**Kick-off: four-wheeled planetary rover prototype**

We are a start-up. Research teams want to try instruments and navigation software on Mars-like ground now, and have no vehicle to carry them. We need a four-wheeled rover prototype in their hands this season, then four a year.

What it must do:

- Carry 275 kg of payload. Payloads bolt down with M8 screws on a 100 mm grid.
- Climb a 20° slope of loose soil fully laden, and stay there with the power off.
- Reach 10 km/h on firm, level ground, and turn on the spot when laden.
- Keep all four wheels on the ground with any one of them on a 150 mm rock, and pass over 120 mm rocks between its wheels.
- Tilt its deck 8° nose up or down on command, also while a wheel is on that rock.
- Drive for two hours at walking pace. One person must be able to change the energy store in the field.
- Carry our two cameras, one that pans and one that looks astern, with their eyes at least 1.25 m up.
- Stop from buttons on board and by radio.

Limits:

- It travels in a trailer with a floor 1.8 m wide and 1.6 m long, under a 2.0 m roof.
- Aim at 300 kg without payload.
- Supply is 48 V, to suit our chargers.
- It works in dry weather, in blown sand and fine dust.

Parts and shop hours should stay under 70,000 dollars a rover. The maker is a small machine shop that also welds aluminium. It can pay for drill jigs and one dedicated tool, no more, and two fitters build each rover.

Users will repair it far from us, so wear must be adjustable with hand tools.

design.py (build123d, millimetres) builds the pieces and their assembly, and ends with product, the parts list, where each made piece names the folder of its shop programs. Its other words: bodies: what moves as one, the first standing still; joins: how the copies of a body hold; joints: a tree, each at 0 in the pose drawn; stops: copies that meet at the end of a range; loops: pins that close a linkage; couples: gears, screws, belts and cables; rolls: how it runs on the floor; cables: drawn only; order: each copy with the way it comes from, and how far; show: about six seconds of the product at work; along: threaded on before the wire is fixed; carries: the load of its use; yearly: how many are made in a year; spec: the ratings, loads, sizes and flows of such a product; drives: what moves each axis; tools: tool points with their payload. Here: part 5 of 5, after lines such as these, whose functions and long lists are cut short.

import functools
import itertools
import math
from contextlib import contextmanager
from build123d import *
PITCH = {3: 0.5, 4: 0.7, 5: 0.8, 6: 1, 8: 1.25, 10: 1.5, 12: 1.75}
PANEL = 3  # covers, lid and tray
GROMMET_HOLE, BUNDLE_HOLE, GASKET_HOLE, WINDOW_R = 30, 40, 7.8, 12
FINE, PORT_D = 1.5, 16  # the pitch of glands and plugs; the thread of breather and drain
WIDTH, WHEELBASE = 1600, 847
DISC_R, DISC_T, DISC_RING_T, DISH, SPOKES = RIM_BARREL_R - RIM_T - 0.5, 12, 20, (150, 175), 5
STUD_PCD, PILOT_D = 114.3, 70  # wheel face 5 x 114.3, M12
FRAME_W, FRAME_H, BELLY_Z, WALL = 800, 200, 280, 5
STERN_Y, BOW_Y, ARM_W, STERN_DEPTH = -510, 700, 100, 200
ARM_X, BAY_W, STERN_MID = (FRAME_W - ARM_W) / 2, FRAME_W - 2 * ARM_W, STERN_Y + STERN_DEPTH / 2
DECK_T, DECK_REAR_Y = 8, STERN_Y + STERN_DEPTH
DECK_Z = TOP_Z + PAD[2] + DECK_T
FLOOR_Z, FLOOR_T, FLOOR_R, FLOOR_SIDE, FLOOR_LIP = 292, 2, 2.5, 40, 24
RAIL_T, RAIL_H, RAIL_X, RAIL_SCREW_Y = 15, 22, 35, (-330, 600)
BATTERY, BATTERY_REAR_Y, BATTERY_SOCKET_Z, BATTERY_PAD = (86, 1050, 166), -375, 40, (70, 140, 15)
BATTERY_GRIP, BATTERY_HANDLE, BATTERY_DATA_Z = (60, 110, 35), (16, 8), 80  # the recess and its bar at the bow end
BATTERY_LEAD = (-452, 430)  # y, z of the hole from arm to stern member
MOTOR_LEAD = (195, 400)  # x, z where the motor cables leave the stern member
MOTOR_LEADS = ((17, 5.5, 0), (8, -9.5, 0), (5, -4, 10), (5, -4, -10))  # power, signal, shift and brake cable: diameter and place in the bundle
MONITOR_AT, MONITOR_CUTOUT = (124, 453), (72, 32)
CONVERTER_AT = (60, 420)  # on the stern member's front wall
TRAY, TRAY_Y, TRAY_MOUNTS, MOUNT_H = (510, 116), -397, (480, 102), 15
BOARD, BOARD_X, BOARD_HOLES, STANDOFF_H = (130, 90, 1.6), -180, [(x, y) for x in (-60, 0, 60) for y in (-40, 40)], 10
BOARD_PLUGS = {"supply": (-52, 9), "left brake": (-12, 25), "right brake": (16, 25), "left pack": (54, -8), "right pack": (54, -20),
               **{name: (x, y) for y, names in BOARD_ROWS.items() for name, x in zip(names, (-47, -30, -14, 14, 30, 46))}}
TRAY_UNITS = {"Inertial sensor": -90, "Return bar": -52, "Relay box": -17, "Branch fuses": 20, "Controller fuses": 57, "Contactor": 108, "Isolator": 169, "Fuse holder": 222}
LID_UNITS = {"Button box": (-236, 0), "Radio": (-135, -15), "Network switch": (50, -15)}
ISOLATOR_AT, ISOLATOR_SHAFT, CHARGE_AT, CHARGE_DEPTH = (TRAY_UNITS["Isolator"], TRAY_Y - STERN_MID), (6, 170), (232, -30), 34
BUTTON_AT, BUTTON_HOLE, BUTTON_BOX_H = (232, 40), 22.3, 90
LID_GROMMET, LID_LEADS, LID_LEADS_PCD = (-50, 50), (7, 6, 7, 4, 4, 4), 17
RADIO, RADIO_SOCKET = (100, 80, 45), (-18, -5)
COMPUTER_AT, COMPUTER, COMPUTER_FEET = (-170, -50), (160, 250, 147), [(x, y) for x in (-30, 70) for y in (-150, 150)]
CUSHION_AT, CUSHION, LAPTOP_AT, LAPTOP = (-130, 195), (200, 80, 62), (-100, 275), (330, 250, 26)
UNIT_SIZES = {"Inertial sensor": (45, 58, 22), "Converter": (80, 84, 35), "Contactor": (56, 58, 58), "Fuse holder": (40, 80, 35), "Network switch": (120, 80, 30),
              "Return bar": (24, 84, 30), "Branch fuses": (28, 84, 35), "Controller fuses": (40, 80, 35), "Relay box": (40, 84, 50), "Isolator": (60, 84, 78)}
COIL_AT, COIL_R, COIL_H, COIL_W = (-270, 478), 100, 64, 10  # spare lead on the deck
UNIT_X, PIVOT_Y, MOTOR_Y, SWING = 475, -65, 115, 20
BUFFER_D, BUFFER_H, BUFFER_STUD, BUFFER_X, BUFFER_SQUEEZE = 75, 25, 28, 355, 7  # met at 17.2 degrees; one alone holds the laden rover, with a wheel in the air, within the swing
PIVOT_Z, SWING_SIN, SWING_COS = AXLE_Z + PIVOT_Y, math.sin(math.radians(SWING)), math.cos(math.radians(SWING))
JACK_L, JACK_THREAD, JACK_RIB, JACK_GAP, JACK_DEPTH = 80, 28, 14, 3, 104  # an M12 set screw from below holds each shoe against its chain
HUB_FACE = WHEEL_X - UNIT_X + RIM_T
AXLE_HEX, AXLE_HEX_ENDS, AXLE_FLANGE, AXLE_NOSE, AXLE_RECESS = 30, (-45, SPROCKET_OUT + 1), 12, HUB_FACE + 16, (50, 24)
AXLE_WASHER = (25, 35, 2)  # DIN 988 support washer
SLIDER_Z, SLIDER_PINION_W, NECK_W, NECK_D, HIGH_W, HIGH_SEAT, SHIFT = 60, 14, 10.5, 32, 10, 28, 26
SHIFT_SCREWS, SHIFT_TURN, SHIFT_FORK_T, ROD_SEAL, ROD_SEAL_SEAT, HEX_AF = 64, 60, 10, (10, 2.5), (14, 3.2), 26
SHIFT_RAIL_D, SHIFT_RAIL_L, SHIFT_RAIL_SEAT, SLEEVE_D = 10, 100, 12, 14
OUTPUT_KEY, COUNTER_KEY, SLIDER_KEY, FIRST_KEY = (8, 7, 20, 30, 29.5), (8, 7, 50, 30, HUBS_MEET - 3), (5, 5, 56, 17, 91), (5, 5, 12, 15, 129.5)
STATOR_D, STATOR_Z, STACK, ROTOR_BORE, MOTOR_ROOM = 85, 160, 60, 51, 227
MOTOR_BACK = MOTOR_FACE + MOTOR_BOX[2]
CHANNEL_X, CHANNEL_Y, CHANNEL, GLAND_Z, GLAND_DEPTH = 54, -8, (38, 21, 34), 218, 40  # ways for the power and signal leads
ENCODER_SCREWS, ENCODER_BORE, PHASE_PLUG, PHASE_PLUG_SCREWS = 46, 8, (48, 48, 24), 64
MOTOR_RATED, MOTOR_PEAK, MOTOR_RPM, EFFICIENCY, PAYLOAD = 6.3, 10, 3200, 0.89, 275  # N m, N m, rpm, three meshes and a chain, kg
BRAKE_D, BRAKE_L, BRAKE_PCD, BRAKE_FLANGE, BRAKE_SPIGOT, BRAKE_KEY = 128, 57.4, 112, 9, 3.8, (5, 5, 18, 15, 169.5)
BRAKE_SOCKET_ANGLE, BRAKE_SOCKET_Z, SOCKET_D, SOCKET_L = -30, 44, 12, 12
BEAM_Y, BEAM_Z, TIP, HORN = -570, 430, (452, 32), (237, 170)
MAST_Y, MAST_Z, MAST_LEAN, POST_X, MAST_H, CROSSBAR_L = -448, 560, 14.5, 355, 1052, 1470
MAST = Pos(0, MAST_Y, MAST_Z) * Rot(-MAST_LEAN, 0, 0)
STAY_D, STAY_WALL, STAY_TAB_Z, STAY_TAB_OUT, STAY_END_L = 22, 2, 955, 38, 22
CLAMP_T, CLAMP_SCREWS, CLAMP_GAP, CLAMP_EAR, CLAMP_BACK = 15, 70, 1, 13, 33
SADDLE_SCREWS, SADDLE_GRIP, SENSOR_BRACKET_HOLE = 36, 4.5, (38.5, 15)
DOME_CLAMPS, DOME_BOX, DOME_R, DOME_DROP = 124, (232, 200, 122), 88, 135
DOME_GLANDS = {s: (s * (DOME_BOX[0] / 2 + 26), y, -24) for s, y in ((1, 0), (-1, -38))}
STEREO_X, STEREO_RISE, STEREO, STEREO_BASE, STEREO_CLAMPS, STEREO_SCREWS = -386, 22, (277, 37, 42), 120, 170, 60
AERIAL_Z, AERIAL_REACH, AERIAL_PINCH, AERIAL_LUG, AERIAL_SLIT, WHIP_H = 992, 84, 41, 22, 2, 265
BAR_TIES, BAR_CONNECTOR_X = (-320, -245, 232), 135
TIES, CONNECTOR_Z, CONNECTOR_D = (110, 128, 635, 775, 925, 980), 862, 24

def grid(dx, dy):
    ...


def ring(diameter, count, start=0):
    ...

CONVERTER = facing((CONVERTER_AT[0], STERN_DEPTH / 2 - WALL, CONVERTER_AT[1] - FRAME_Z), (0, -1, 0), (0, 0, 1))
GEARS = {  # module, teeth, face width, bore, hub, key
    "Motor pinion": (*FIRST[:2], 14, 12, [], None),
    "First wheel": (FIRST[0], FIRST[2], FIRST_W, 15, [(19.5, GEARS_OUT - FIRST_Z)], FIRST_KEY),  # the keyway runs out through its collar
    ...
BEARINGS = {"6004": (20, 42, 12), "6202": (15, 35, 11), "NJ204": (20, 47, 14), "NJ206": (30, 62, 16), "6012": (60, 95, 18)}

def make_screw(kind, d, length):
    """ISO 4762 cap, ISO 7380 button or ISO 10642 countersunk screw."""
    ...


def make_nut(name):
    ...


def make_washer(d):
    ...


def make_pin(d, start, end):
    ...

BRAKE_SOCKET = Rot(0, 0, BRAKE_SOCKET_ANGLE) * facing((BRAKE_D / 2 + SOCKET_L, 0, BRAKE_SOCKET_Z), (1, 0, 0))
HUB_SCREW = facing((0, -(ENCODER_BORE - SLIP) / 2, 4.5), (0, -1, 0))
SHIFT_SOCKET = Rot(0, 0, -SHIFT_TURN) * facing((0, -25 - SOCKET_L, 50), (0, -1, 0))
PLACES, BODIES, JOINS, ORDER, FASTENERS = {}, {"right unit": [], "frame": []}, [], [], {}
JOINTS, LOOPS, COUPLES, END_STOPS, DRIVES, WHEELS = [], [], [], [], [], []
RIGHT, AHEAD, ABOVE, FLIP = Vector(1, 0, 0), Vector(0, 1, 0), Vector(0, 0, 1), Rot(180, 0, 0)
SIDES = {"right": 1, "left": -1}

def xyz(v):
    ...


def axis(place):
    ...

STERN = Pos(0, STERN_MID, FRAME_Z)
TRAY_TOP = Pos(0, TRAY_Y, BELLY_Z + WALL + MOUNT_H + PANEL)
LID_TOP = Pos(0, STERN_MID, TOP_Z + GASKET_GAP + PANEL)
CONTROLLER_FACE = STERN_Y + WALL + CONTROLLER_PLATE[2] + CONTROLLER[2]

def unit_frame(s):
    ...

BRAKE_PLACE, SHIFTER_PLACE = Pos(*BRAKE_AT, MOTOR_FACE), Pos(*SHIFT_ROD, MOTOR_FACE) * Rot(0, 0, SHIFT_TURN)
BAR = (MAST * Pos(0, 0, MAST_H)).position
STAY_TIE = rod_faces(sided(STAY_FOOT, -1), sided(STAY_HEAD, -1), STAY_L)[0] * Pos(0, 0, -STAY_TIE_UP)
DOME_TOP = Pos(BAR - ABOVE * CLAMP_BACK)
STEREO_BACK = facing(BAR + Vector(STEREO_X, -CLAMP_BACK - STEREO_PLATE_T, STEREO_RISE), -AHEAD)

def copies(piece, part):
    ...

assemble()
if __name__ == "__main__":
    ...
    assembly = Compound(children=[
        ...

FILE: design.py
        *copies("Cap screw M12x55", make_screw("Cap", 12, 55)),  # Cap screw M12x55
        *copies("Cap screw M12x65", make_screw("Cap", 12, 65)),  # Cap screw M12x65
        *copies("Countersunk screw M6x12", make_screw("Countersunk", 6, 12)),  # Countersunk screw M6x12
        *copies("Countersunk screw M8x25", make_screw("Countersunk", 8, 25)),  # Countersunk screw M8x25
        *copies("Countersunk screw M10x30", make_screw("Countersunk", 10, 30)),  # Countersunk screw M10x30
        *copies("Countersunk screw M10x35", make_screw("Countersunk", 10, 35)),  # Countersunk screw M10x35
        *copies("Lock nut M4", make_nut("ISO10511 M4")),  # Lock nut M4
        *copies("Lock nut M6", make_nut("ISO10511 M6")),  # Lock nut M6
        *copies("Lock nut M8", make_nut("ISO10511 M8")),  # Lock nut M8
        *copies("Lock nut M10", make_nut("ISO10511 M10")),  # Lock nut M10
        *copies("Lock nut M12", make_nut("ISO10511 M12")),  # Lock nut M12
        *copies("Set screw M3", make_pin(3, -3, 0)),  # Set screw M3
        *copies("Set screw M8", make_pin(8, -8, 0)),  # Set screw M8
        *copies("Set screw M12", make_pin(12, -JACK_L, 0)),  # Set screw M12
        *copies("Thin nut M10", make_nut("ISO4035 M10")),  # Thin nut M10
        *copies("Thin nut M12", make_nut("ISO4035 M12")),  # Thin nut M12
        *copies("Washer M5", make_washer(5)),  # Washer M5
        *copies("Washer M12", make_washer(12)),  # Washer M12
    ])


# ---------------------------------------------------------------- what is made and what is bought
def made(material, finish, *names):
    return {name: {"folder": name.lower().replace(" ", "_"), "material": material, "finish": finish} for name in names}


def thread(male, d, start, end, pitch=None, at=(0, 0)):
    return {"male": male, "d": d, "pitch": pitch or PITCH[d], "from": [*at, start], "to": [*at, end]}


def bought(name, material, finish, grams, *threads, **words):
    return {"bought": name, "material": material, "finish": finish, "grams": grams, **({"threads": list(threads)} if threads else {}), **words}


MOTOR = "frameless brushless motor 85 x 60, 48 V, 2.1 kW, 6.3 N m, 3200 rpm, with Hall sensors and thermistor"
BRAKE = "enclosed spring-applied brake, size 10, 23 N m, 24 V 30 W, bore 15, IP66, with release screws"
ENCODER = "incremental kit encoder, 1024 lines, 5 V, bore 8"
SHIFTER = "self-locking linear actuator 24 V 0.8 A, 150 N, stroke 26, with limit switches and position potentiometer"
ACTUATOR = "ball screw linear actuator 24 V 7 A, 6.8 kN, stroke 150, with load brake, limit switches, position feedback and CAN driver"
DOME = "outdoor dome camera with pan and tilt servo motors, power over Ethernet 25 W"
STEREO_CAMERA = "three-lens stereo camera, baselines 120 and 240, 12 V 4 W"
ROD_END = "rod end bearing ISO 12240-4 series K, bore 12, male M12"
TAPER = "taper roller bearing 30207, 35 x 72 x 18.25"
WHIP = "whip aerial 900 MHz on an M10 stud base"

PIECES = {
    **made("aluminium 6061-T6", "aluminium", "Stern member", "Right frame arm", "Left frame arm", "Deck pad", "Deck", "Hatch", "Pivot block", "Pivot cap", "Beam housing"),
    **made("aluminium 6061-T6", "#3a3b40 aluminium", "Bearing carrier"),
    **made("aluminium 6061-T6", "aluminium", "Tail fork", "Final case", "Middle case", "Motor case", "Motor housing", "Motor cover", "Spacer", "Foot base", "Foot lug", "Foot barrel", "Mast post",
           "Saddle plug", "Crossbar", "Stay tab", "Brace tab", "Corner brace", "Stay tube", "Stay end", "Stay bracket", "Sensor bracket", "Clamp saddle", "Clamp cap", "Aerial bracket", "Crossbar insert"),
    **made("aluminium 6061-T6", "#62646c aluminium", "Hitch plate", "Hitch clevis"),
    **made("aluminium 6061-T6", "#d9861a paint", "Stereo plate"),
    **made("aluminium 6061-T6", "#8c0c19 paint", "Wheel centre"),
    **made("aluminium 5052-H32", "#8c0c19 paint", "Rim half"),
    **made("aluminium 5052-H32", "aluminium", "Access panel", "Stern lid", "Tray", "Bay floor", "Chain cover"),
    **made("aluminium 7075-T6", "aluminium", "Left arm core", "Right arm core", "Arm cheek", "Pivot cheek", "Pivot doubler", "Post doubler"),
    **made("alloy steel 42CrMo4", "blackened steel", "Trunnion", "Axle", "Pivot sleeve", "Beam post"),
    **made("alloy steel 42CrMo4", "zinc steel", "Stop pin"),
    **made("alloy steel 42CrMo4", "steel", "Output shaft", "Countershaft", "Layshaft", "Motor shaft"),
    **made("case-hardening steel 16MnCr5", "steel", *GEARS),
    **made("stainless steel 303", "stainless steel", "End washer", "Ball spacer", "Link rod", "Foot pin"),
    **made("stainless steel 304", "stainless steel", "Shoe plate"),
    **made("phosphor bronze", "bronze", "Shift fork"),
    **made("acetal (POM)", "white plastic", "Battery rail", "Chain shoe"),
    **made("foam", "black rubber", "Access gasket", "Lid gasket", "Chain gasket"),
    **made("PA12", "#e6cfd8 plastic", "Camera hood"),
    **made("FR4", "green plastic", "Vehicle board"),
    **made("aluminium 6061-T6", "aluminium", "Controller plate"),
    **made("aluminium 5052-H32", "aluminium", "Cable guard", "Motor end plate"),
    **made("aluminium 5052-H32", "#8c0c19 paint", "Outer rim half"),
    **made("mild steel S235", "zinc steel", "Striker"),
    **made("alloy steel 42CrMo4", "steel", "Brake shaft"),
    **made("phosphor bronze", "bronze", "Fork sleeve"),
    **made("aluminium 6061-T6", "aluminium", "Bulkhead"),
    **made("aluminium 7075-T6", "aluminium", "Buffer doubler"),
    **FASTENERS,
    **{f"Bearing {n} {r}": {"bought": f"BEARING {n}"} for n in ("6004", "6202") for r in ("outer", "inner")},
    **{f"Bearing {n} {r}": bought("deep groove ball bearing {}-2RS, {} x {} x {}".format(n, *BEARINGS[n]), "steel", "steel", g) for n, r, g in (("6012", "outer", 280), ("6012", "inner", 140))},
    **{f"Bearing {n} {r}": bought("cylindrical roller bearing {}, {} x {} x {}, clearance C3".format(n, *BEARINGS[n]), "steel", "steel", g) for n, r, g in (("NJ204", "outer", 80), ("NJ204", "inner", 32), ("NJ206", "outer", 145), ("NJ206", "inner", 60))},
    "Bearing 30207 outer": bought(TAPER, "steel", "steel", 106),
    "Bearing 30207 inner": bought(TAPER, "steel", "steel", 214),
    "Bush": bought("flanged PTFE composite bush 20 x 23 x 11.5", "bronze", "bronze", 13),
    "Pivot seal": bought("rotary shaft seal 70 x 90 x 10, type A, nbr", "rubber", "black rubber", 45),
    "Axle seal": bought("rotary shaft seal 50 x 72 x 8, type AS, nbr", "rubber", "black rubber", 32),
    "Output seal": bought("rotary shaft seal 30 x 47 x 7, type A, nbr", "rubber", "black rubber", 13),
    "Input seal": bought("rotary shaft seal 20 x 32 x 5, type A, fkm", "rubber", "black rubber", 5),
    "Brake seal": bought("rotary shaft seal 15 x 26 x 7, type A, fkm", "rubber", "black rubber", 5),
    "Rod seal": {"bought": "ORING {}x{}".format(*ROD_SEAL)},
    "Rim seal": bought("neutral-cure RTV sealant for split rims, from a cartridge", "rubber", "black rubber", 30),
    "Drain plug": bought("screw plug DIN 908 M16 x 1.5, with sealing ring", "steel", "zinc steel", 22, thread(True, PORT_D, 0, -10.5, FINE)),
    "Breather": bought("gearbox breather M16 x 1.5, with dust filter", "aluminium", "aluminium", 14, thread(True, PORT_D, 0, -8, FINE)),
    **{"Key {}x{}x{}".format(*k): bought("parallel key DIN6885 A {} x {} x {}, steel C45".format(*k), "steel", "steel", round(math.prod(k[:3]) * 0.0075)) for k in (OUTPUT_KEY, COUNTER_KEY, SLIDER_KEY, FIRST_KEY, BRAKE_KEY)},
    "Circlip 25": bought("shaft circlip DIN 471 25 x 1.2, groove 23.9 x 1.3", "spring steel", "blackened steel", 2, flexible=True),
    "Circlip 30": bought("shaft circlip DIN 471 30 x 1.5, groove 28.6 x 1.6", "spring steel", "blackened steel", 3, flexible=True),
    "Circlip 40": bought("shaft circlip DIN 471 40 x 1.75, groove 37.5 x 1.85", "spring steel", "blackened steel", 6, flexible=True),
    "Gasket ring": bought("flat aluminium washer DIN 7603 A 5 x 7.5 x 1", "aluminium", "aluminium", 0.1),
    "Dowel": {"bought": "ISO2338 8x20"},
    "Shift rail": {"bought": f"ISO2338 {SHIFT_RAIL_D}x{SHIFT_RAIL_L}"},
    "Axle washer": bought("hardened support washer DIN 988 SS {} x {} x {}".format(*AXLE_WASHER), "spring steel", "steel", 7),
    "Axle nut": bought("self-locking bearing nut M25 x 1.5", "steel", "zinc steel", 45, thread(False, 25, 0, 9, 1.5)),
    "Pivot nut": bought("self-locking bearing nut M60 x 2", "steel", "zinc steel", 175, thread(False, 60, 0, 11, 2)),
    "Shoulder screw": bought("shoulder screw 12 x 40, M10, ISO 7379, 12.9", "steel", "steel", 58, thread(True, 10, -3, -16)),
    "Rod end": bought(ROD_END, "steel", "zinc steel", 59, thread(True, 12, -21, -54)),
    "Rod end ball": bought(ROD_END, "steel", "steel", 26),
    "Hitch pin": bought("clevis pin 10 x 58 with two cross holes", "steel", "zinc steel", 46),
    "Pin wire": bought("spring wire clip 2.5 for a clevis pin", "spring steel", "zinc steel", 6),
    "Buffer": bought("rubber buffer 75 x 25, 70 Shore A, stud M12 x 28", "rubber", "black rubber", 230, thread(True, 12, 0, -BUFFER_STUD)),
    "Tray mount": bought("rubber mount 15 x 15, M4 male and female", "rubber", "black rubber", 8, thread(True, 4, 0, -6), thread(False, 4, MOUNT_H, MOUNT_H - 6.5)),
    "Standoff": bought("hexagon standoff M3 x 10, male and female", "brass", "brass", 2, thread(True, 3, 0, -6), thread(False, 3, STANDOFF_H, STANDOFF_H - 6)),
    "Hatch knob": bought("knurled thumb screw DIN 464 M4 x 8, stainless", "stainless steel", "stainless steel", 8, thread(True, 4, 0, -8)),
    **{f"Grommet {t} mm": bought(f"rubber grommet for hole {hole}, panel {t}, bore {hole - 6}", "rubber", "black rubber", 5, flexible=True) for t, hole in ((FLOOR_T, BUNDLE_HOLE), (WALL, GROMMET_HOLE))},
    **{f"{name} cable seal": bought(f"pierceable sealing grommet for hole {hole}, panel {t}, IP66", "rubber", "black rubber", 8, flexible=True)
       for name, t, hole in (("Lid", PANEL, GROMMET_HOLE), ("Button", PANEL, GROMMET_HOLE), ("Motor", WALL, BUNDLE_HOLE), ("Pivot", PANEL, BUNDLE_HOLE))},
    "Inspection plug": bought("blanking grommet for hole 50, panel 3, nbr, IP66", "rubber", "black rubber", 12, flexible=True),
    "Jack bung": bought("push-in sealing plug for bore 13.5, nbr", "rubber", "black rubber", 2),
    "Cable sleeve": bought("slit flanged sealing plug for bore 40 and four cables, nbr, IP66", "rubber", "black rubber", 18),
    "Cable gland": bought("cable gland M25 x 1.5, cable 13 to 18 mm, nylon, IP68", "PA6", "grey plastic", 18, thread(True, 25, 0, -8, FINE)),
    "Signal gland": bought("cable gland M16 x 1.5, cable 5 to 10 mm, nylon, IP68", "PA6", "grey plastic", 7, thread(True, 16, 0, -8, FINE)),
    "Cable tie": bought("cable tie 4.8 x 250, nylon, 220 N", "PA6", "black plastic", 1.5, flexible=True),
    "Connector tie": bought("cable tie 4.8 x 300, nylon, 220 N", "PA6", "black plastic", 2, flexible=True),
    "Stay tie": bought("cable tie 4.8 x 120, nylon, 220 N", "PA6", "black plastic", 1, flexible=True),
    "Coil tie": bought("cable tie 4.8 x 200, nylon, releasable, 220 N", "PA6", "black plastic", 1, flexible=True),
    "Pitch tie": bought("cable tie 4.8 x 200, nylon, 220 N", "PA6", "black plastic", 1, flexible=True),
    "Tube plug": bought("ribbed plug for round tube 50 x 2.5", "LDPE", "black plastic", 14),
    "Chain": bought("heavy roller chain 530 (50H), simplex, 78 pitches, 40 kN", "steel", "blackened steel", 1550),
    "Drive sprocket": bought("sprocket for chain 530, 15 teeth, hardened, hexagon bore 26", "steel", "blackened steel", 290),
    "Axle sprocket": bought("sprocket for chain 530, 30 teeth, hardened, hexagon bore 30", "steel", "blackened steel", 1450),
    "Tyre": bought("slick tubeless tyre 300/580-16, for rim 10.5 J", "rubber", "#4b4a4c rubber", 7500),
    "Tyre valve": bought("snap-in tyre valve TR412 for hole 11.5, with cap", "rubber", "black rubber", 8, flexible=True),
    "Stator": bought(MOTOR, "steel", "copper", 1250),
    "Rotor": bought(MOTOR, "steel", "steel", 480),
    "Phase plug": bought("keyed three-pole power connector 75 A, plug and socket with mounting feet", "PC", "black plastic", 70),
    "Brake flange": bought("friction flange for brake size 10, with spigot 35 and seal seat 26", "steel", "black paint", 880),
    "Brake body": bought(BRAKE, "steel", "black paint", 2400),
    "Brake disc": bought(BRAKE, "steel", "blackened steel", 190),
    "Encoder": bought(ENCODER, "PC", "black plastic", 14),
    "Encoder hub": bought(ENCODER, "aluminium", "aluminium", 3, {**thread(False, 3, 0, 0), "from": xyz(HUB_SCREW.position + axis(HUB_SCREW) * 4), "to": xyz(HUB_SCREW.position)}),
    "Shift actuator": bought(SHIFTER, "aluminium", "aluminium", 340),
    "Shift rod": bought(SHIFTER, "stainless steel", "stainless steel", 65, thread(True, 8, 0, -9)),
    "Pitch drive": bought(ACTUATOR, "aluminium", "#1d1f26 paint", 3900),
    "Pitch tube": bought(ACTUATOR, "aluminium", "aluminium", 1100),
    "Pitch rod": bought(ACTUATOR, "stainless steel", "stainless steel", 700),
    "Battery": bought("lithium-ion battery 51 V 45 Ah, with handle, management on CAN, protection, precharging output switch and thermistor", "aluminium", "#27364d paint", 24000),
    "Battery pad": bought("self-adhesive foam pad 70 x 140 x 15", "foam", "black rubber", 22),
    "Hatch seal": bought("self-adhesive closed-cell foam strip 5 x 5", "foam", "black rubber", 2),
    "Motor controller": bought("brushless motor controller 60 V 120 A, with CAN and encoder input", "aluminium", "black paint", 750),
    "Battery monitor": bought("panel battery monitor that shows the packs' CAN data, 24 V, cut-out 72 x 32", "ABS", "black plastic", 60),
    "Inertial sensor": bought("inertial measurement unit with CAN, 5 V", "aluminium", "#d9661a paint", 55),
    "Converter": bought("DC-DC converter 48 V to 24 V, 20 A", "aluminium", "aluminium", 480),
    "Contactor": bought("sealed DC contactor 250 A, coil 24 V 0.3 A, with precharge resistor", "PA6", "black plastic", 430),
    "Fuse holder": bought("two-way bolt-down fuse holder with two 125 A 58 V fuses", "PA6", "black plastic", 130),
    "Branch fuses": bought("blade fuse block with negative bus, fuses 30 A, 15 A and 10 A, 58 V", "PA6", "black plastic", 70),
    "Controller fuses": bought("two-way bolt-down fuse holder with two 80 A 58 V fuses", "PA6", "black plastic", 130),
    "Relay box": bought("fuse and relay box with a two-pole 24 V 16 A relay and blade fuses 10 A, 10 A and 7.5 A", "PA6", "black plastic", 140),
    "Return bar": bought("insulated busbar 250 A with four studs and cover", "PA6", "black plastic", 120),
    "Isolator": bought("two-pole DC switch disconnector 125 A 60 V, base mounted, with square shaft 6", "PA6", "black plastic", 420),
    "Isolator handle": bought("door coupling handle for square shaft 6, IP66", "PA6", "black plastic", 60),
    "Charge socket": bought("keyed two-pole flange socket 60 V 32 A, with cap, IP67", "PA6", "black plastic", 55),
    "Button box": bought("push button enclosure, one hole 22", "ABS", "#2a2b30 plastic", 110),
    "Stop button": bought("emergency stop button 22 mm, mushroom 40, two break contacts", "PA6", "#8e1420 plastic", 55, thread(True, 22, 0, -13, 1)),
    "Button nut": bought("ring nut M22 x 1 for push buttons", "PA6", "black plastic", 2, thread(False, 22, 0, 6, 1)),
    "Radio": bought("radio modem with remote stop contact, 24 V 8 W", "aluminium", "black paint", 380, thread(False, 10, RADIO[2], RADIO[2] - 10, at=RADIO_SOCKET)),
    "Radio aerial": bought("rod aerial 2.4 GHz on an M10 stud", "PVC", "white plastic", 70, thread(True, 10, 0, -8)),
    "Network switch": bought("Ethernet switch, 5 ports with power over Ethernet, 24 V 40 W", "aluminium", "black paint", 330),
    "Computer": bought("rugged computer 24 V 90 W", "aluminium", "#0b0b0e paint", 4200),
    "Inverter": bought("inverter 48 V to 120 V, 300 W", "aluminium", "#1d1d22 paint", 1300),
    "Cushion": bought("antistatic foam block 200 x 80 x 62", "foam", "#c9a3bd plastic", 30),
    "Laptop": bought("laptop computer 15 inch, 90 W", "ABS", "#23252b plastic", 2600),
    "Stereo camera": bought(STEREO_CAMERA, "aluminium", "#d9861a paint", 475, *[thread(False, 5, 0, 10, at=p) for p in grid(STEREO_SCREWS, 0)]),
    "Stereo lens": bought(STEREO_CAMERA, "glass", "black plastic", 10),
    "Dome housing": bought(DOME, "aluminium", "white paint", 2300, *[thread(False, 5, 0, -10, at=p) for p in grid(DOME_CLAMPS, SADDLE_SCREWS)]),
    "Dome bubble": bought(DOME, "PC", "#232a2b plastic", 190),
    "Dome yoke": bought(DOME, "ABS", "black plastic", 300),
    "Dome camera": bought(DOME, "ABS", "black plastic", 260),
    "Whip base": bought(WHIP, "brass", "white paint", 70, thread(True, 10, 0, -26)),
    "Whip": bought(WHIP, "PVC", "black plastic", 30),
    "Connector": bought("circular cable connector, 9 poles, keyed, IP67", "aluminium", "chrome", 70),
}
PIECES["Axle"]["threads"] = [thread(False, 12, HUB_FACE, HUB_FACE - AXLE_FLANGE, at=p) for p in ring(STUD_PCD, SPOKES)]


# ---------------------------------------------------------------- harness
def cable(d, *way, bend=0, finish="black rubber"):
    """way: its corners; a body's name hands the corners after it to that body, and a number sets their radius."""
    corners, body = [], "frame"
    for item in way:
        if isinstance(item, str):
            body = item
        elif isinstance(item, int):
            bend = item
        else:
            corners.append((body, Vector(item), bend))
    legs = [b[1] - a[1] for a, b in zip(corners, corners[1:])]
    needs = [0, *(max(2, max(corner[2], 3.4 * d) * math.tan(math.radians(a.get_angle(b)) / 2)) for corner, a, b in zip(corners[1:], legs, legs[1:])), 0]
    shares = [min(1, 0.98 * leg.length / (a + b)) for leg, a, b in zip(legs, needs, needs[1:])]
    points = [(*corners[0][:2], legs[0])]
    for k, (body, corner, _) in enumerate(corners[1:-1]):
        before, after = legs[k : k + 2]
        reach = needs[k + 1] * min(shares[k : k + 2])
        points += [(body, corner - before.normalized() * reach, before), (body, corner + after.normalized() * reach, after)]
    return {"d": d, "finish": finish, "through": [[body, xyz(p), xyz(leg.normalized())] for body, p, leg in points + [(*corners[-1][:2], legs[-1])]]}


def spot(frame, *point):
    return (frame * Pos(*point)).position


def rising(point, z):
    return [Vector(point), Vector(*tuple(point)[:2], z)]


def bridge(d, start, end, z, **words):
    return cable(d, *rising(start, z), *rising(end, z)[::-1], **words)


def plug(name):
    return spot(TRAY_TOP * Pos(BOARD_X, 0), *BOARD_PLUGS[name], STANDOFF_H + BOARD[2] + 1)


def terminal(name, x, y):
    return spot(TRAY_TOP, TRAY_UNITS[name] + x, y, UNIT_SIZES[name][2])


def through_lid(start, slot, below, above):
    x, y, _ = spot(LID_TOP * Pos(*LID_GROMMET), *ring(LID_LEADS_PCD, len(LID_LEADS))[slot])
    return [*rising(start, below), (x, y, below), (x, y, above)]


def coil(turns, low, high):
    corners = [(-1, 1), (1, 1), (1, -1), (-1, -1)] * turns
    return [COIL_R] + [(COIL_AT[0] + x * COIL_R, COIL_AT[1] + y * COIL_R, low + (high - low) * k / len(corners)) for k, (x, y) in enumerate(corners[:-2])]

def motor_cables(side, s):
    """Through the bay, the pivot cap and the trunnion, where they twist, then past the brake to the motor, the shift actuator and the brake."""
    unit, box, (x, z) = f"{side} unit", unit_frame(s) * Pos(0, MOTOR_Y), MOTOR_LEAD
    lane, low, inside, dodge = DECK_REAR_Y - 26, PIVOT_Y - MOTOR_Y, CHANNEL_Y - CHANNEL[0] / 2, 38
    on_box = lambda *points: [unit, *(spot(box, *p) for p in points)]
    shift, brake = (SHIFTER_PLACE * SHIFT_SOCKET).position, (BRAKE_PLACE * BRAKE_SOCKET).position
    for name, (d, across, aside) in zip(("power", "signal", "shift", "brake"), MOTOR_LEADS):
        y, down, past = s * across, s * (x + aside), (across + dodge, low + aside)
        start = [(down, CONTROLLER_FACE, z + y)]
        if aside:
            foot, level_z = plug(f"{side} {name}"), 345 - aside / 2
            start = [*rising(foot, level_z), *([(foot.X + 20, lane, level_z)] if s > 0 else []), *rising((down, lane, level_z), z + y)]
        end = {"power": [*rising((*past, 115), GLAND_Z), (CHANNEL_X, -100, GLAND_Z), (CHANNEL_X, inside, GLAND_Z)],
               "signal": [*rising((*past, 115), GLAND_Z), (-CHANNEL_X, -135, GLAND_Z), (-CHANNEL_X, inside, GLAND_Z)],
               "shift": [(30, low + 15, 100), *rising((shift.X, shift.Y - 18, 165), shift.Z), shift],
               "brake": [*rising((*past, 115), brake.Z), brake]}[name]
        yield cable(d, *start, 52, *rising((down, y, z + y), PIVOT_Z + aside), *on_box((across, low + aside, 14)), 0, *on_box(*end))
    face, floor = PHASE_PLUG[0] / 2, MOTOR_BACK + STANDOFF_H
    for k in (-1, 0, 1):  # the three phases to their plug, and on to the windings
        yield cable(6.5, *on_box((CHANNEL_X, inside, GLAND_Z - 7 * k), *rising((CHANNEL_X, 7 * k, GLAND_Z - 7 * k), floor + 18), (face, 7 * k, floor + 18)))
        yield cable(5, *on_box((38, 5.5 * k, STATOR_Z + STACK + 5), (42, 5.5 * k, floor + 7), (face, 5.5 * k, floor + 7)))
    for dz, y, ends in ((-2, 8, [(-15, 8, 246)]), (2, -3, rising((-35, -3, 246), STATOR_Z + STACK + 5))):  # encoder; Hall sensors and thermistor
        yield cable(3, *on_box((-CHANNEL_X, inside, GLAND_Z + dz), *rising((-CHANNEL_X, y, GLAND_Z + dz), 246), *ends))


def power_cables():
    """The 10 mm cables are single cores of 25 mm2, red out and black back."""
    y, z = BATTERY_LEAD
    socket_z, data_z = (BELLY_Z + WALL + RAIL_H + up for up in (BATTERY_SOCKET_Z, BATTERY_DATA_Z))
    stud = lambda dy: terminal("Contactor", 0, dy) + ABOVE * 14
    converter = lambda *point: spot(STERN * CONVERTER, *point)
    for side, s in SIDES.items():
        for pole, colour, end in ((-1, "red", terminal("Fuse holder", 12, -20 - 10 * s)), (1, "black", terminal("Return bar", 0, 7 - 7 * s))):
            x, high = s * (ARM_X + 9 * pole), z + 5.5 * pole
            yield cable(10, (x, BATTERY_REAR_Y - 10, socket_z), *rising((x, y, socket_z), high), (end.X + 50 * s, y, high), *rising(end, high)[::-1], finish=f"{colour} rubber")
        yield cable(4, (s * ARM_X, BATTERY_REAR_Y - SOCKET_L, data_z), *rising((s * ARM_X, y + 9, data_z), z), (-126 + 40 * s, y + 9, z), *rising(plug(f"{side} pack"), z)[::-1])
        fused = terminal("Fuse holder", 12, 18 + 10 * s)
        yield cable(10, *rising(fused, 373), (TRAY_UNITS["Isolator"] + UNIT_SIZES["Isolator"][0] / 2, fused.Y, 373), finish="red rubber")
        yield bridge(10, terminal("Isolator", 7, 2 + 25 * s), stud(13), 416, finish="red rubber")
        feed, back, high = terminal("Controller fuses", 12 * s, -17), terminal("Return bar", 0, -30), 387 - 13 * s
        yield cable(10, *rising(feed, high), *([(-75, feed.Y, high), (-75, CONTROLLER_FACE, high)] if s < 0 else [(feed.X, CONTROLLER_FACE, high)]), finish="red rubber")
        yield cable(10, *rising(back, 386), (s * 115, back.Y, 386), (s * 115, CONTROLLER_FACE, 386))
        yield cable(4, *rising(plug(f"{side} controller"), 360), (plug(f"{side} controller").X + 25, CONTROLLER_FACE + 15, 360), (s * 140, CONTROLLER_FACE + 15, 360), (s * 140, CONTROLLER_FACE, 360))
    yield bridge(10, stud(-13), terminal("Controller fuses", -12, 25), 410, finish="red rubber")
    yield cable(6, stud(13) - (4, 0, 6), *rising(terminal("Branch fuses", 6, 7), stud(13).Z - 6)[::-1], finish="red rubber")
    yield bridge(6, terminal("Return bar", 0, 36), terminal("Branch fuses", 0, 36), 362)
    inlet = spot(LID_TOP * Pos(*CHARGE_AT), -GROMMET_HOLE / 2, 0, 8 - CHARGE_DEPTH)  # its loop lets the lid be laid aside
    yield cable(8, inlet, (-110, inlet.Y, inlet.Z), (-110, inlet.Y + 56, inlet.Z), *rising(terminal("Branch fuses", -6, 8), inlet.Z)[::-1])
    yield cable(6, *rising(terminal("Branch fuses", 6, 22), 440), converter(20, 34, 35))
    yield cable(6, converter(-22, 42, 18), converter(-22, 65, 18), *rising(terminal("Relay box", 12, 22), CONVERTER_AT[1] - 22)[::-1])
    yield bridge(6, terminal("Relay box", -12, -15), plug("supply"), 375)
    yield cable(7, *through_lid(terminal("Relay box", 12, -3), 0, 435, 590), (20, -470, 610), "actuator", (110, BEAM_Y, 550), (-3, BEAM_Y, 550), bend=30)
    yield cable(6, *through_lid(terminal("Relay box", 0, 7), 1, 410, 560), (-120, -290, 560), (-120, COMPUTER_STERN, 560))
    yield cable(7, *through_lid(terminal("Branch fuses", -6, 26), 2, 375, 530), (-150, -292, 509), (-382, -292, 509), (-382, -120, 509), (-370, 260, 514), *coil(4, 508, 540), (-170, 350, 538), finish="yellow rubber")


def signal_cables():
    switch = lambda dx, dy=0: spot(LID_TOP * Pos(*LID_UNITS["Network switch"]), dx, dy, UNIT_SIZES["Network switch"][2])
    radio = lambda dy: spot(LID_TOP * Pos(*LID_UNITS["Radio"]), 30, dy, RADIO[2])
    mast = lambda *points: [spot(MAST, *p) for p in points]
    dome = lambda s: spot(DOME_TOP, *DOME_GLANDS[s])
    laptop = lambda dx: (LAPTOP_AT[0] + dx, LAPTOP_AT[1] + LAPTOP[1] / 2, DECK_Z + CUSHION[2] + 8)
    yield bridge(4, plug("inertial sensor"), terminal("Inertial sensor", 0, -15), 350)
    yield bridge(4, plug("contactor"), terminal("Relay box", -12, 24), 368)
    yield bridge(4, terminal("Relay box", 12, -12), terminal("Contactor", -18, 0), 380)
    yield cable(4, *rising(plug("right stop"), 467), (-125, -324, 467), (BUTTON_AT[0], -324, 467), spot(LID_TOP * Pos(*BUTTON_AT), 0, 10, -34))
    yield cable(4, *rising(plug("left stop"), 365), (-236, -375, 410), *rising(spot(LID_TOP, *LID_UNITS["Button box"], BUTTON_BOX_H - 47), 440)[::-1])
    yield cable(4, *rising(plug("monitor"), MONITOR_AT[1]), (-120, -470, MONITOR_AT[1]), (MONITOR_AT[0], -470, MONITOR_AT[1]), (MONITOR_AT[0], STERN_Y + 22, MONITOR_AT[1]))
    yield cable(4, *rising(plug("pitch"), 345), *through_lid((-160, -410, 345), 5, 412, 570), (150, -490, 560), "actuator", 40, (150, BEAM_Y, 530), (-3, BEAM_Y, 530))
    yield cable(4, *through_lid(plug("radio"), 4, 445, 570), *rising(radio(20), 570)[::-1])
    yield cable(4, *rising(plug("computer"), 372), *through_lid((-175, -410, 372), 3, 455, 545), (-140, -290, 545), (-140, COMPUTER_STERN, 545))
    yield bridge(6, switch(-45), radio(0), 650, bend=55)
    for dx, z in ((-20, 640), (0, 665)):  # Ethernet, and the switch's 24 V
        yield cable(6, *rising(switch(dx), z), (dx - 150, -270, 600), (dx - 150, COMPUTER_STERN, 600), bend=50)
    yield cable(7, *rising(switch(25), 680), (210, -380, 690), (260, -390, 560), *mast((335, 24, 45), (335, 24, 830), (300, 30, 880), (215, 30, 990)), dome(1) + RIGHT * 25, dome(1), bend=40)
    yield cable(5, *rising(switch(45), 580), (240, -440, 550), *mast((331, 19, 50), (331, 19, 975), (316, 28, 1010), (310, 40, 1100), (300, -50, 1100)), BAR + (270, -40, 0), BAR + (BAR_CONNECTOR_X + 84, -40, 0), bend=25)
    yield cable(4, *rising(radio(-20), 600), (200, -470, 580), *mast((360, -45, 90), (372, -28, 200), (372, -28, 780), (POST_X, -AERIAL_REACH, 930), (POST_X, -AERIAL_REACH, AERIAL_Z + CLAMP_T - 26)), bend=50, finish="#b89a8c plastic")
    yield cable(8, dome(-1), dome(-1) - RIGHT * 58, BAR + (-195, -63, 22), spot(STEREO_BACK, STEREO[0] / 2, 0, 20), bend=26)
    yield cable(7, spot(STEREO_BACK, 31, -STEREO[1] / 2, 8), *mast((-POST_X, -31, 1005), (-POST_X, -31, 974), (-POST_X, -40, 956), (-POST_X, -40, CONNECTOR_Z + 84)))
    yield cable(6, *mast((-POST_X, -40, CONNECTOR_Z), (-POST_X, -40, 845), (-320, -20, 820), (-322, 14, 790), (-337, 23, 750), (-337, 23, 70)), (-220, -280, 580), (-220, COMPUTER_STERN, 580), bend=40)
    yield cable(6, (-230, COMPUTER_STERN + COMPUTER[1], 530), (-230, 135, 530), (-350, 145, 522), (-370, 330, 544), *coil(3, 547, 568), laptop(-70), finish="grey rubber")
    yield cable(3, spot(STAY_TIE, 0, -(STAY_D + 3) / 2, -8), spot(STAY_TIE, 0, -(STAY_D + 3) / 2, 45), (COIL_AT[0] - 60, COIL_AT[1] + 70, 595), (COIL_AT[0], COIL_AT[1] + COIL_R, DECK_Z + COIL_H + 2), bend=20)  # the cord that tethers the coil
    yield cable(6, (-70, 350, 525), (-70, 450, 525), (-60, 450, laptop(0)[2]), laptop(40))


COMPUTER_STERN = COMPUTER_AT[1] - COMPUTER[1] / 2

# 48 V: two 51 V 45 Ah packs, each through a 125 A fuse and its own pole of the isolator; a pack closes its output only when it is level with the
#   other. Behind the isolator: through the contactor and an 80 A fuse each, the two motor controllers (50 A rated, 80 A peak); through the branch
#   fuses, the 24 V converter (11 A), the inverter (7 A, yellow lead) and the charge socket (25 A, 3.6 hours). Packs, controllers and branch
#   fuses return to the return bar; every lighter cable carries its own return core.
# 24 V, 20 A, from the converter to the relay box, with a fuse for each lead: vehicle board (10 A), pitch actuator (10 A), and computer with network
#   switch (7.5 A). The stop relay's two contacts lie in the pitch actuator's supply and in the board's 5 A rail for shift actuators and brakes.
# 5 V, 0.2 A, from the regulator on the vehicle board: its controller, its CAN transceiver, the inertial sensor and the shift potentiometers.
# Traction motors: each from its controller by a 17 mm cable, 3 x 10 mm2, to the phase plug. Encoder, Hall sensors and thermistor: by an 8 mm cable
#   to the same controller. Shift actuators (0.8 A): from the board's H-bridges, with their position coming back. Brakes (1.25 A): from the board's
#   two low-side switches. Each of these four has a 5 mm cable with a keyed plug at both ends.
# CAN, from the board by 4 mm cables: motor controllers, pitch actuator, both packs, battery monitor, inertial sensor and computer.
# Stop loop: both mushroom buttons and the radio's stop contact lie in series with the coils of the contactor and the stop relay, which the board
#   switches on their low side. Opening any of them takes the supply from the traction motors, the pitch and shift actuators and the brakes, which
#   close; the computers run on.
# Ethernet, from the switch: computer, radio, dome camera (with its power) and a spare plug on the crossbar. The stereo camera takes 12 V and
#   data from the computer, down the left post, and shares a trigger lead with the dome. The laptop hangs on the inverter and the grey lead.
CABLES = [*power_cables(), *signal_cables(), *(lead for side, s in SIDES.items() for lead in motor_cables(side, s))]

# Every screw without a lock nut, and the shift rod, is set with medium threadlocker, which also seals the holes that are tapped through.
# Every bolt through the frame's walls or the stern lid, and what it fastens there, is bedded in sealant.
# The gear cases, brakes and motor covers meet on liquid sealant. Gears and chains run in semi-fluid grease: the gearbox is filled at its breather,
# and each chain is greased, and its slack felt, through its inspection plug.
product = {
    "name": "Four-wheeled planetary rover prototype",
    "yearly": 4,
    "pieces": PIECES,
    "bodies": BODIES,
    "joins": JOINS,
    "joints": JOINTS,
    "stops": END_STOPS,
    "loops": LOOPS,
    "couples": COUPLES,
    "drives": DRIVES,
    "rolls": {"along": xyz(AHEAD), "wheels": WHEELS},
    "cables": CABLES,
    "order": ORDER,
    "show": [
        {"move": {"pan": 180, "tilt": 50, "right pivot": 7, "left pivot": 7, "right shift": SHIFT, "left shift": SHIFT}, "seconds": 1},
        {"move": {"right pivot": -7, "left pivot": -7, "right shift": 0, "left shift": 0}, "seconds": 1.5},
        {"move": {"roll": 1100, "pan": 0, "tilt": 0, "right pivot": 0, "left pivot": 0}, "seconds": 2.5},
        {"move": {"roll": 0, "right pivot": 0, "left pivot": 0}, "seconds": 2},
    ],
    "tools": [{"on": "Deck-1", "at": [0, (DECK_REAR_Y + BOW_Y) / 2, DECK_Z], "payload_kg": PAYLOAD}],
    "carries": [{"on": ["Deck-1"], "newtons": round(9.81 * PAYLOAD)}],
    "spec": {"size": [WIDTH, None, None], "grams": 300000, "volts": 48},
}
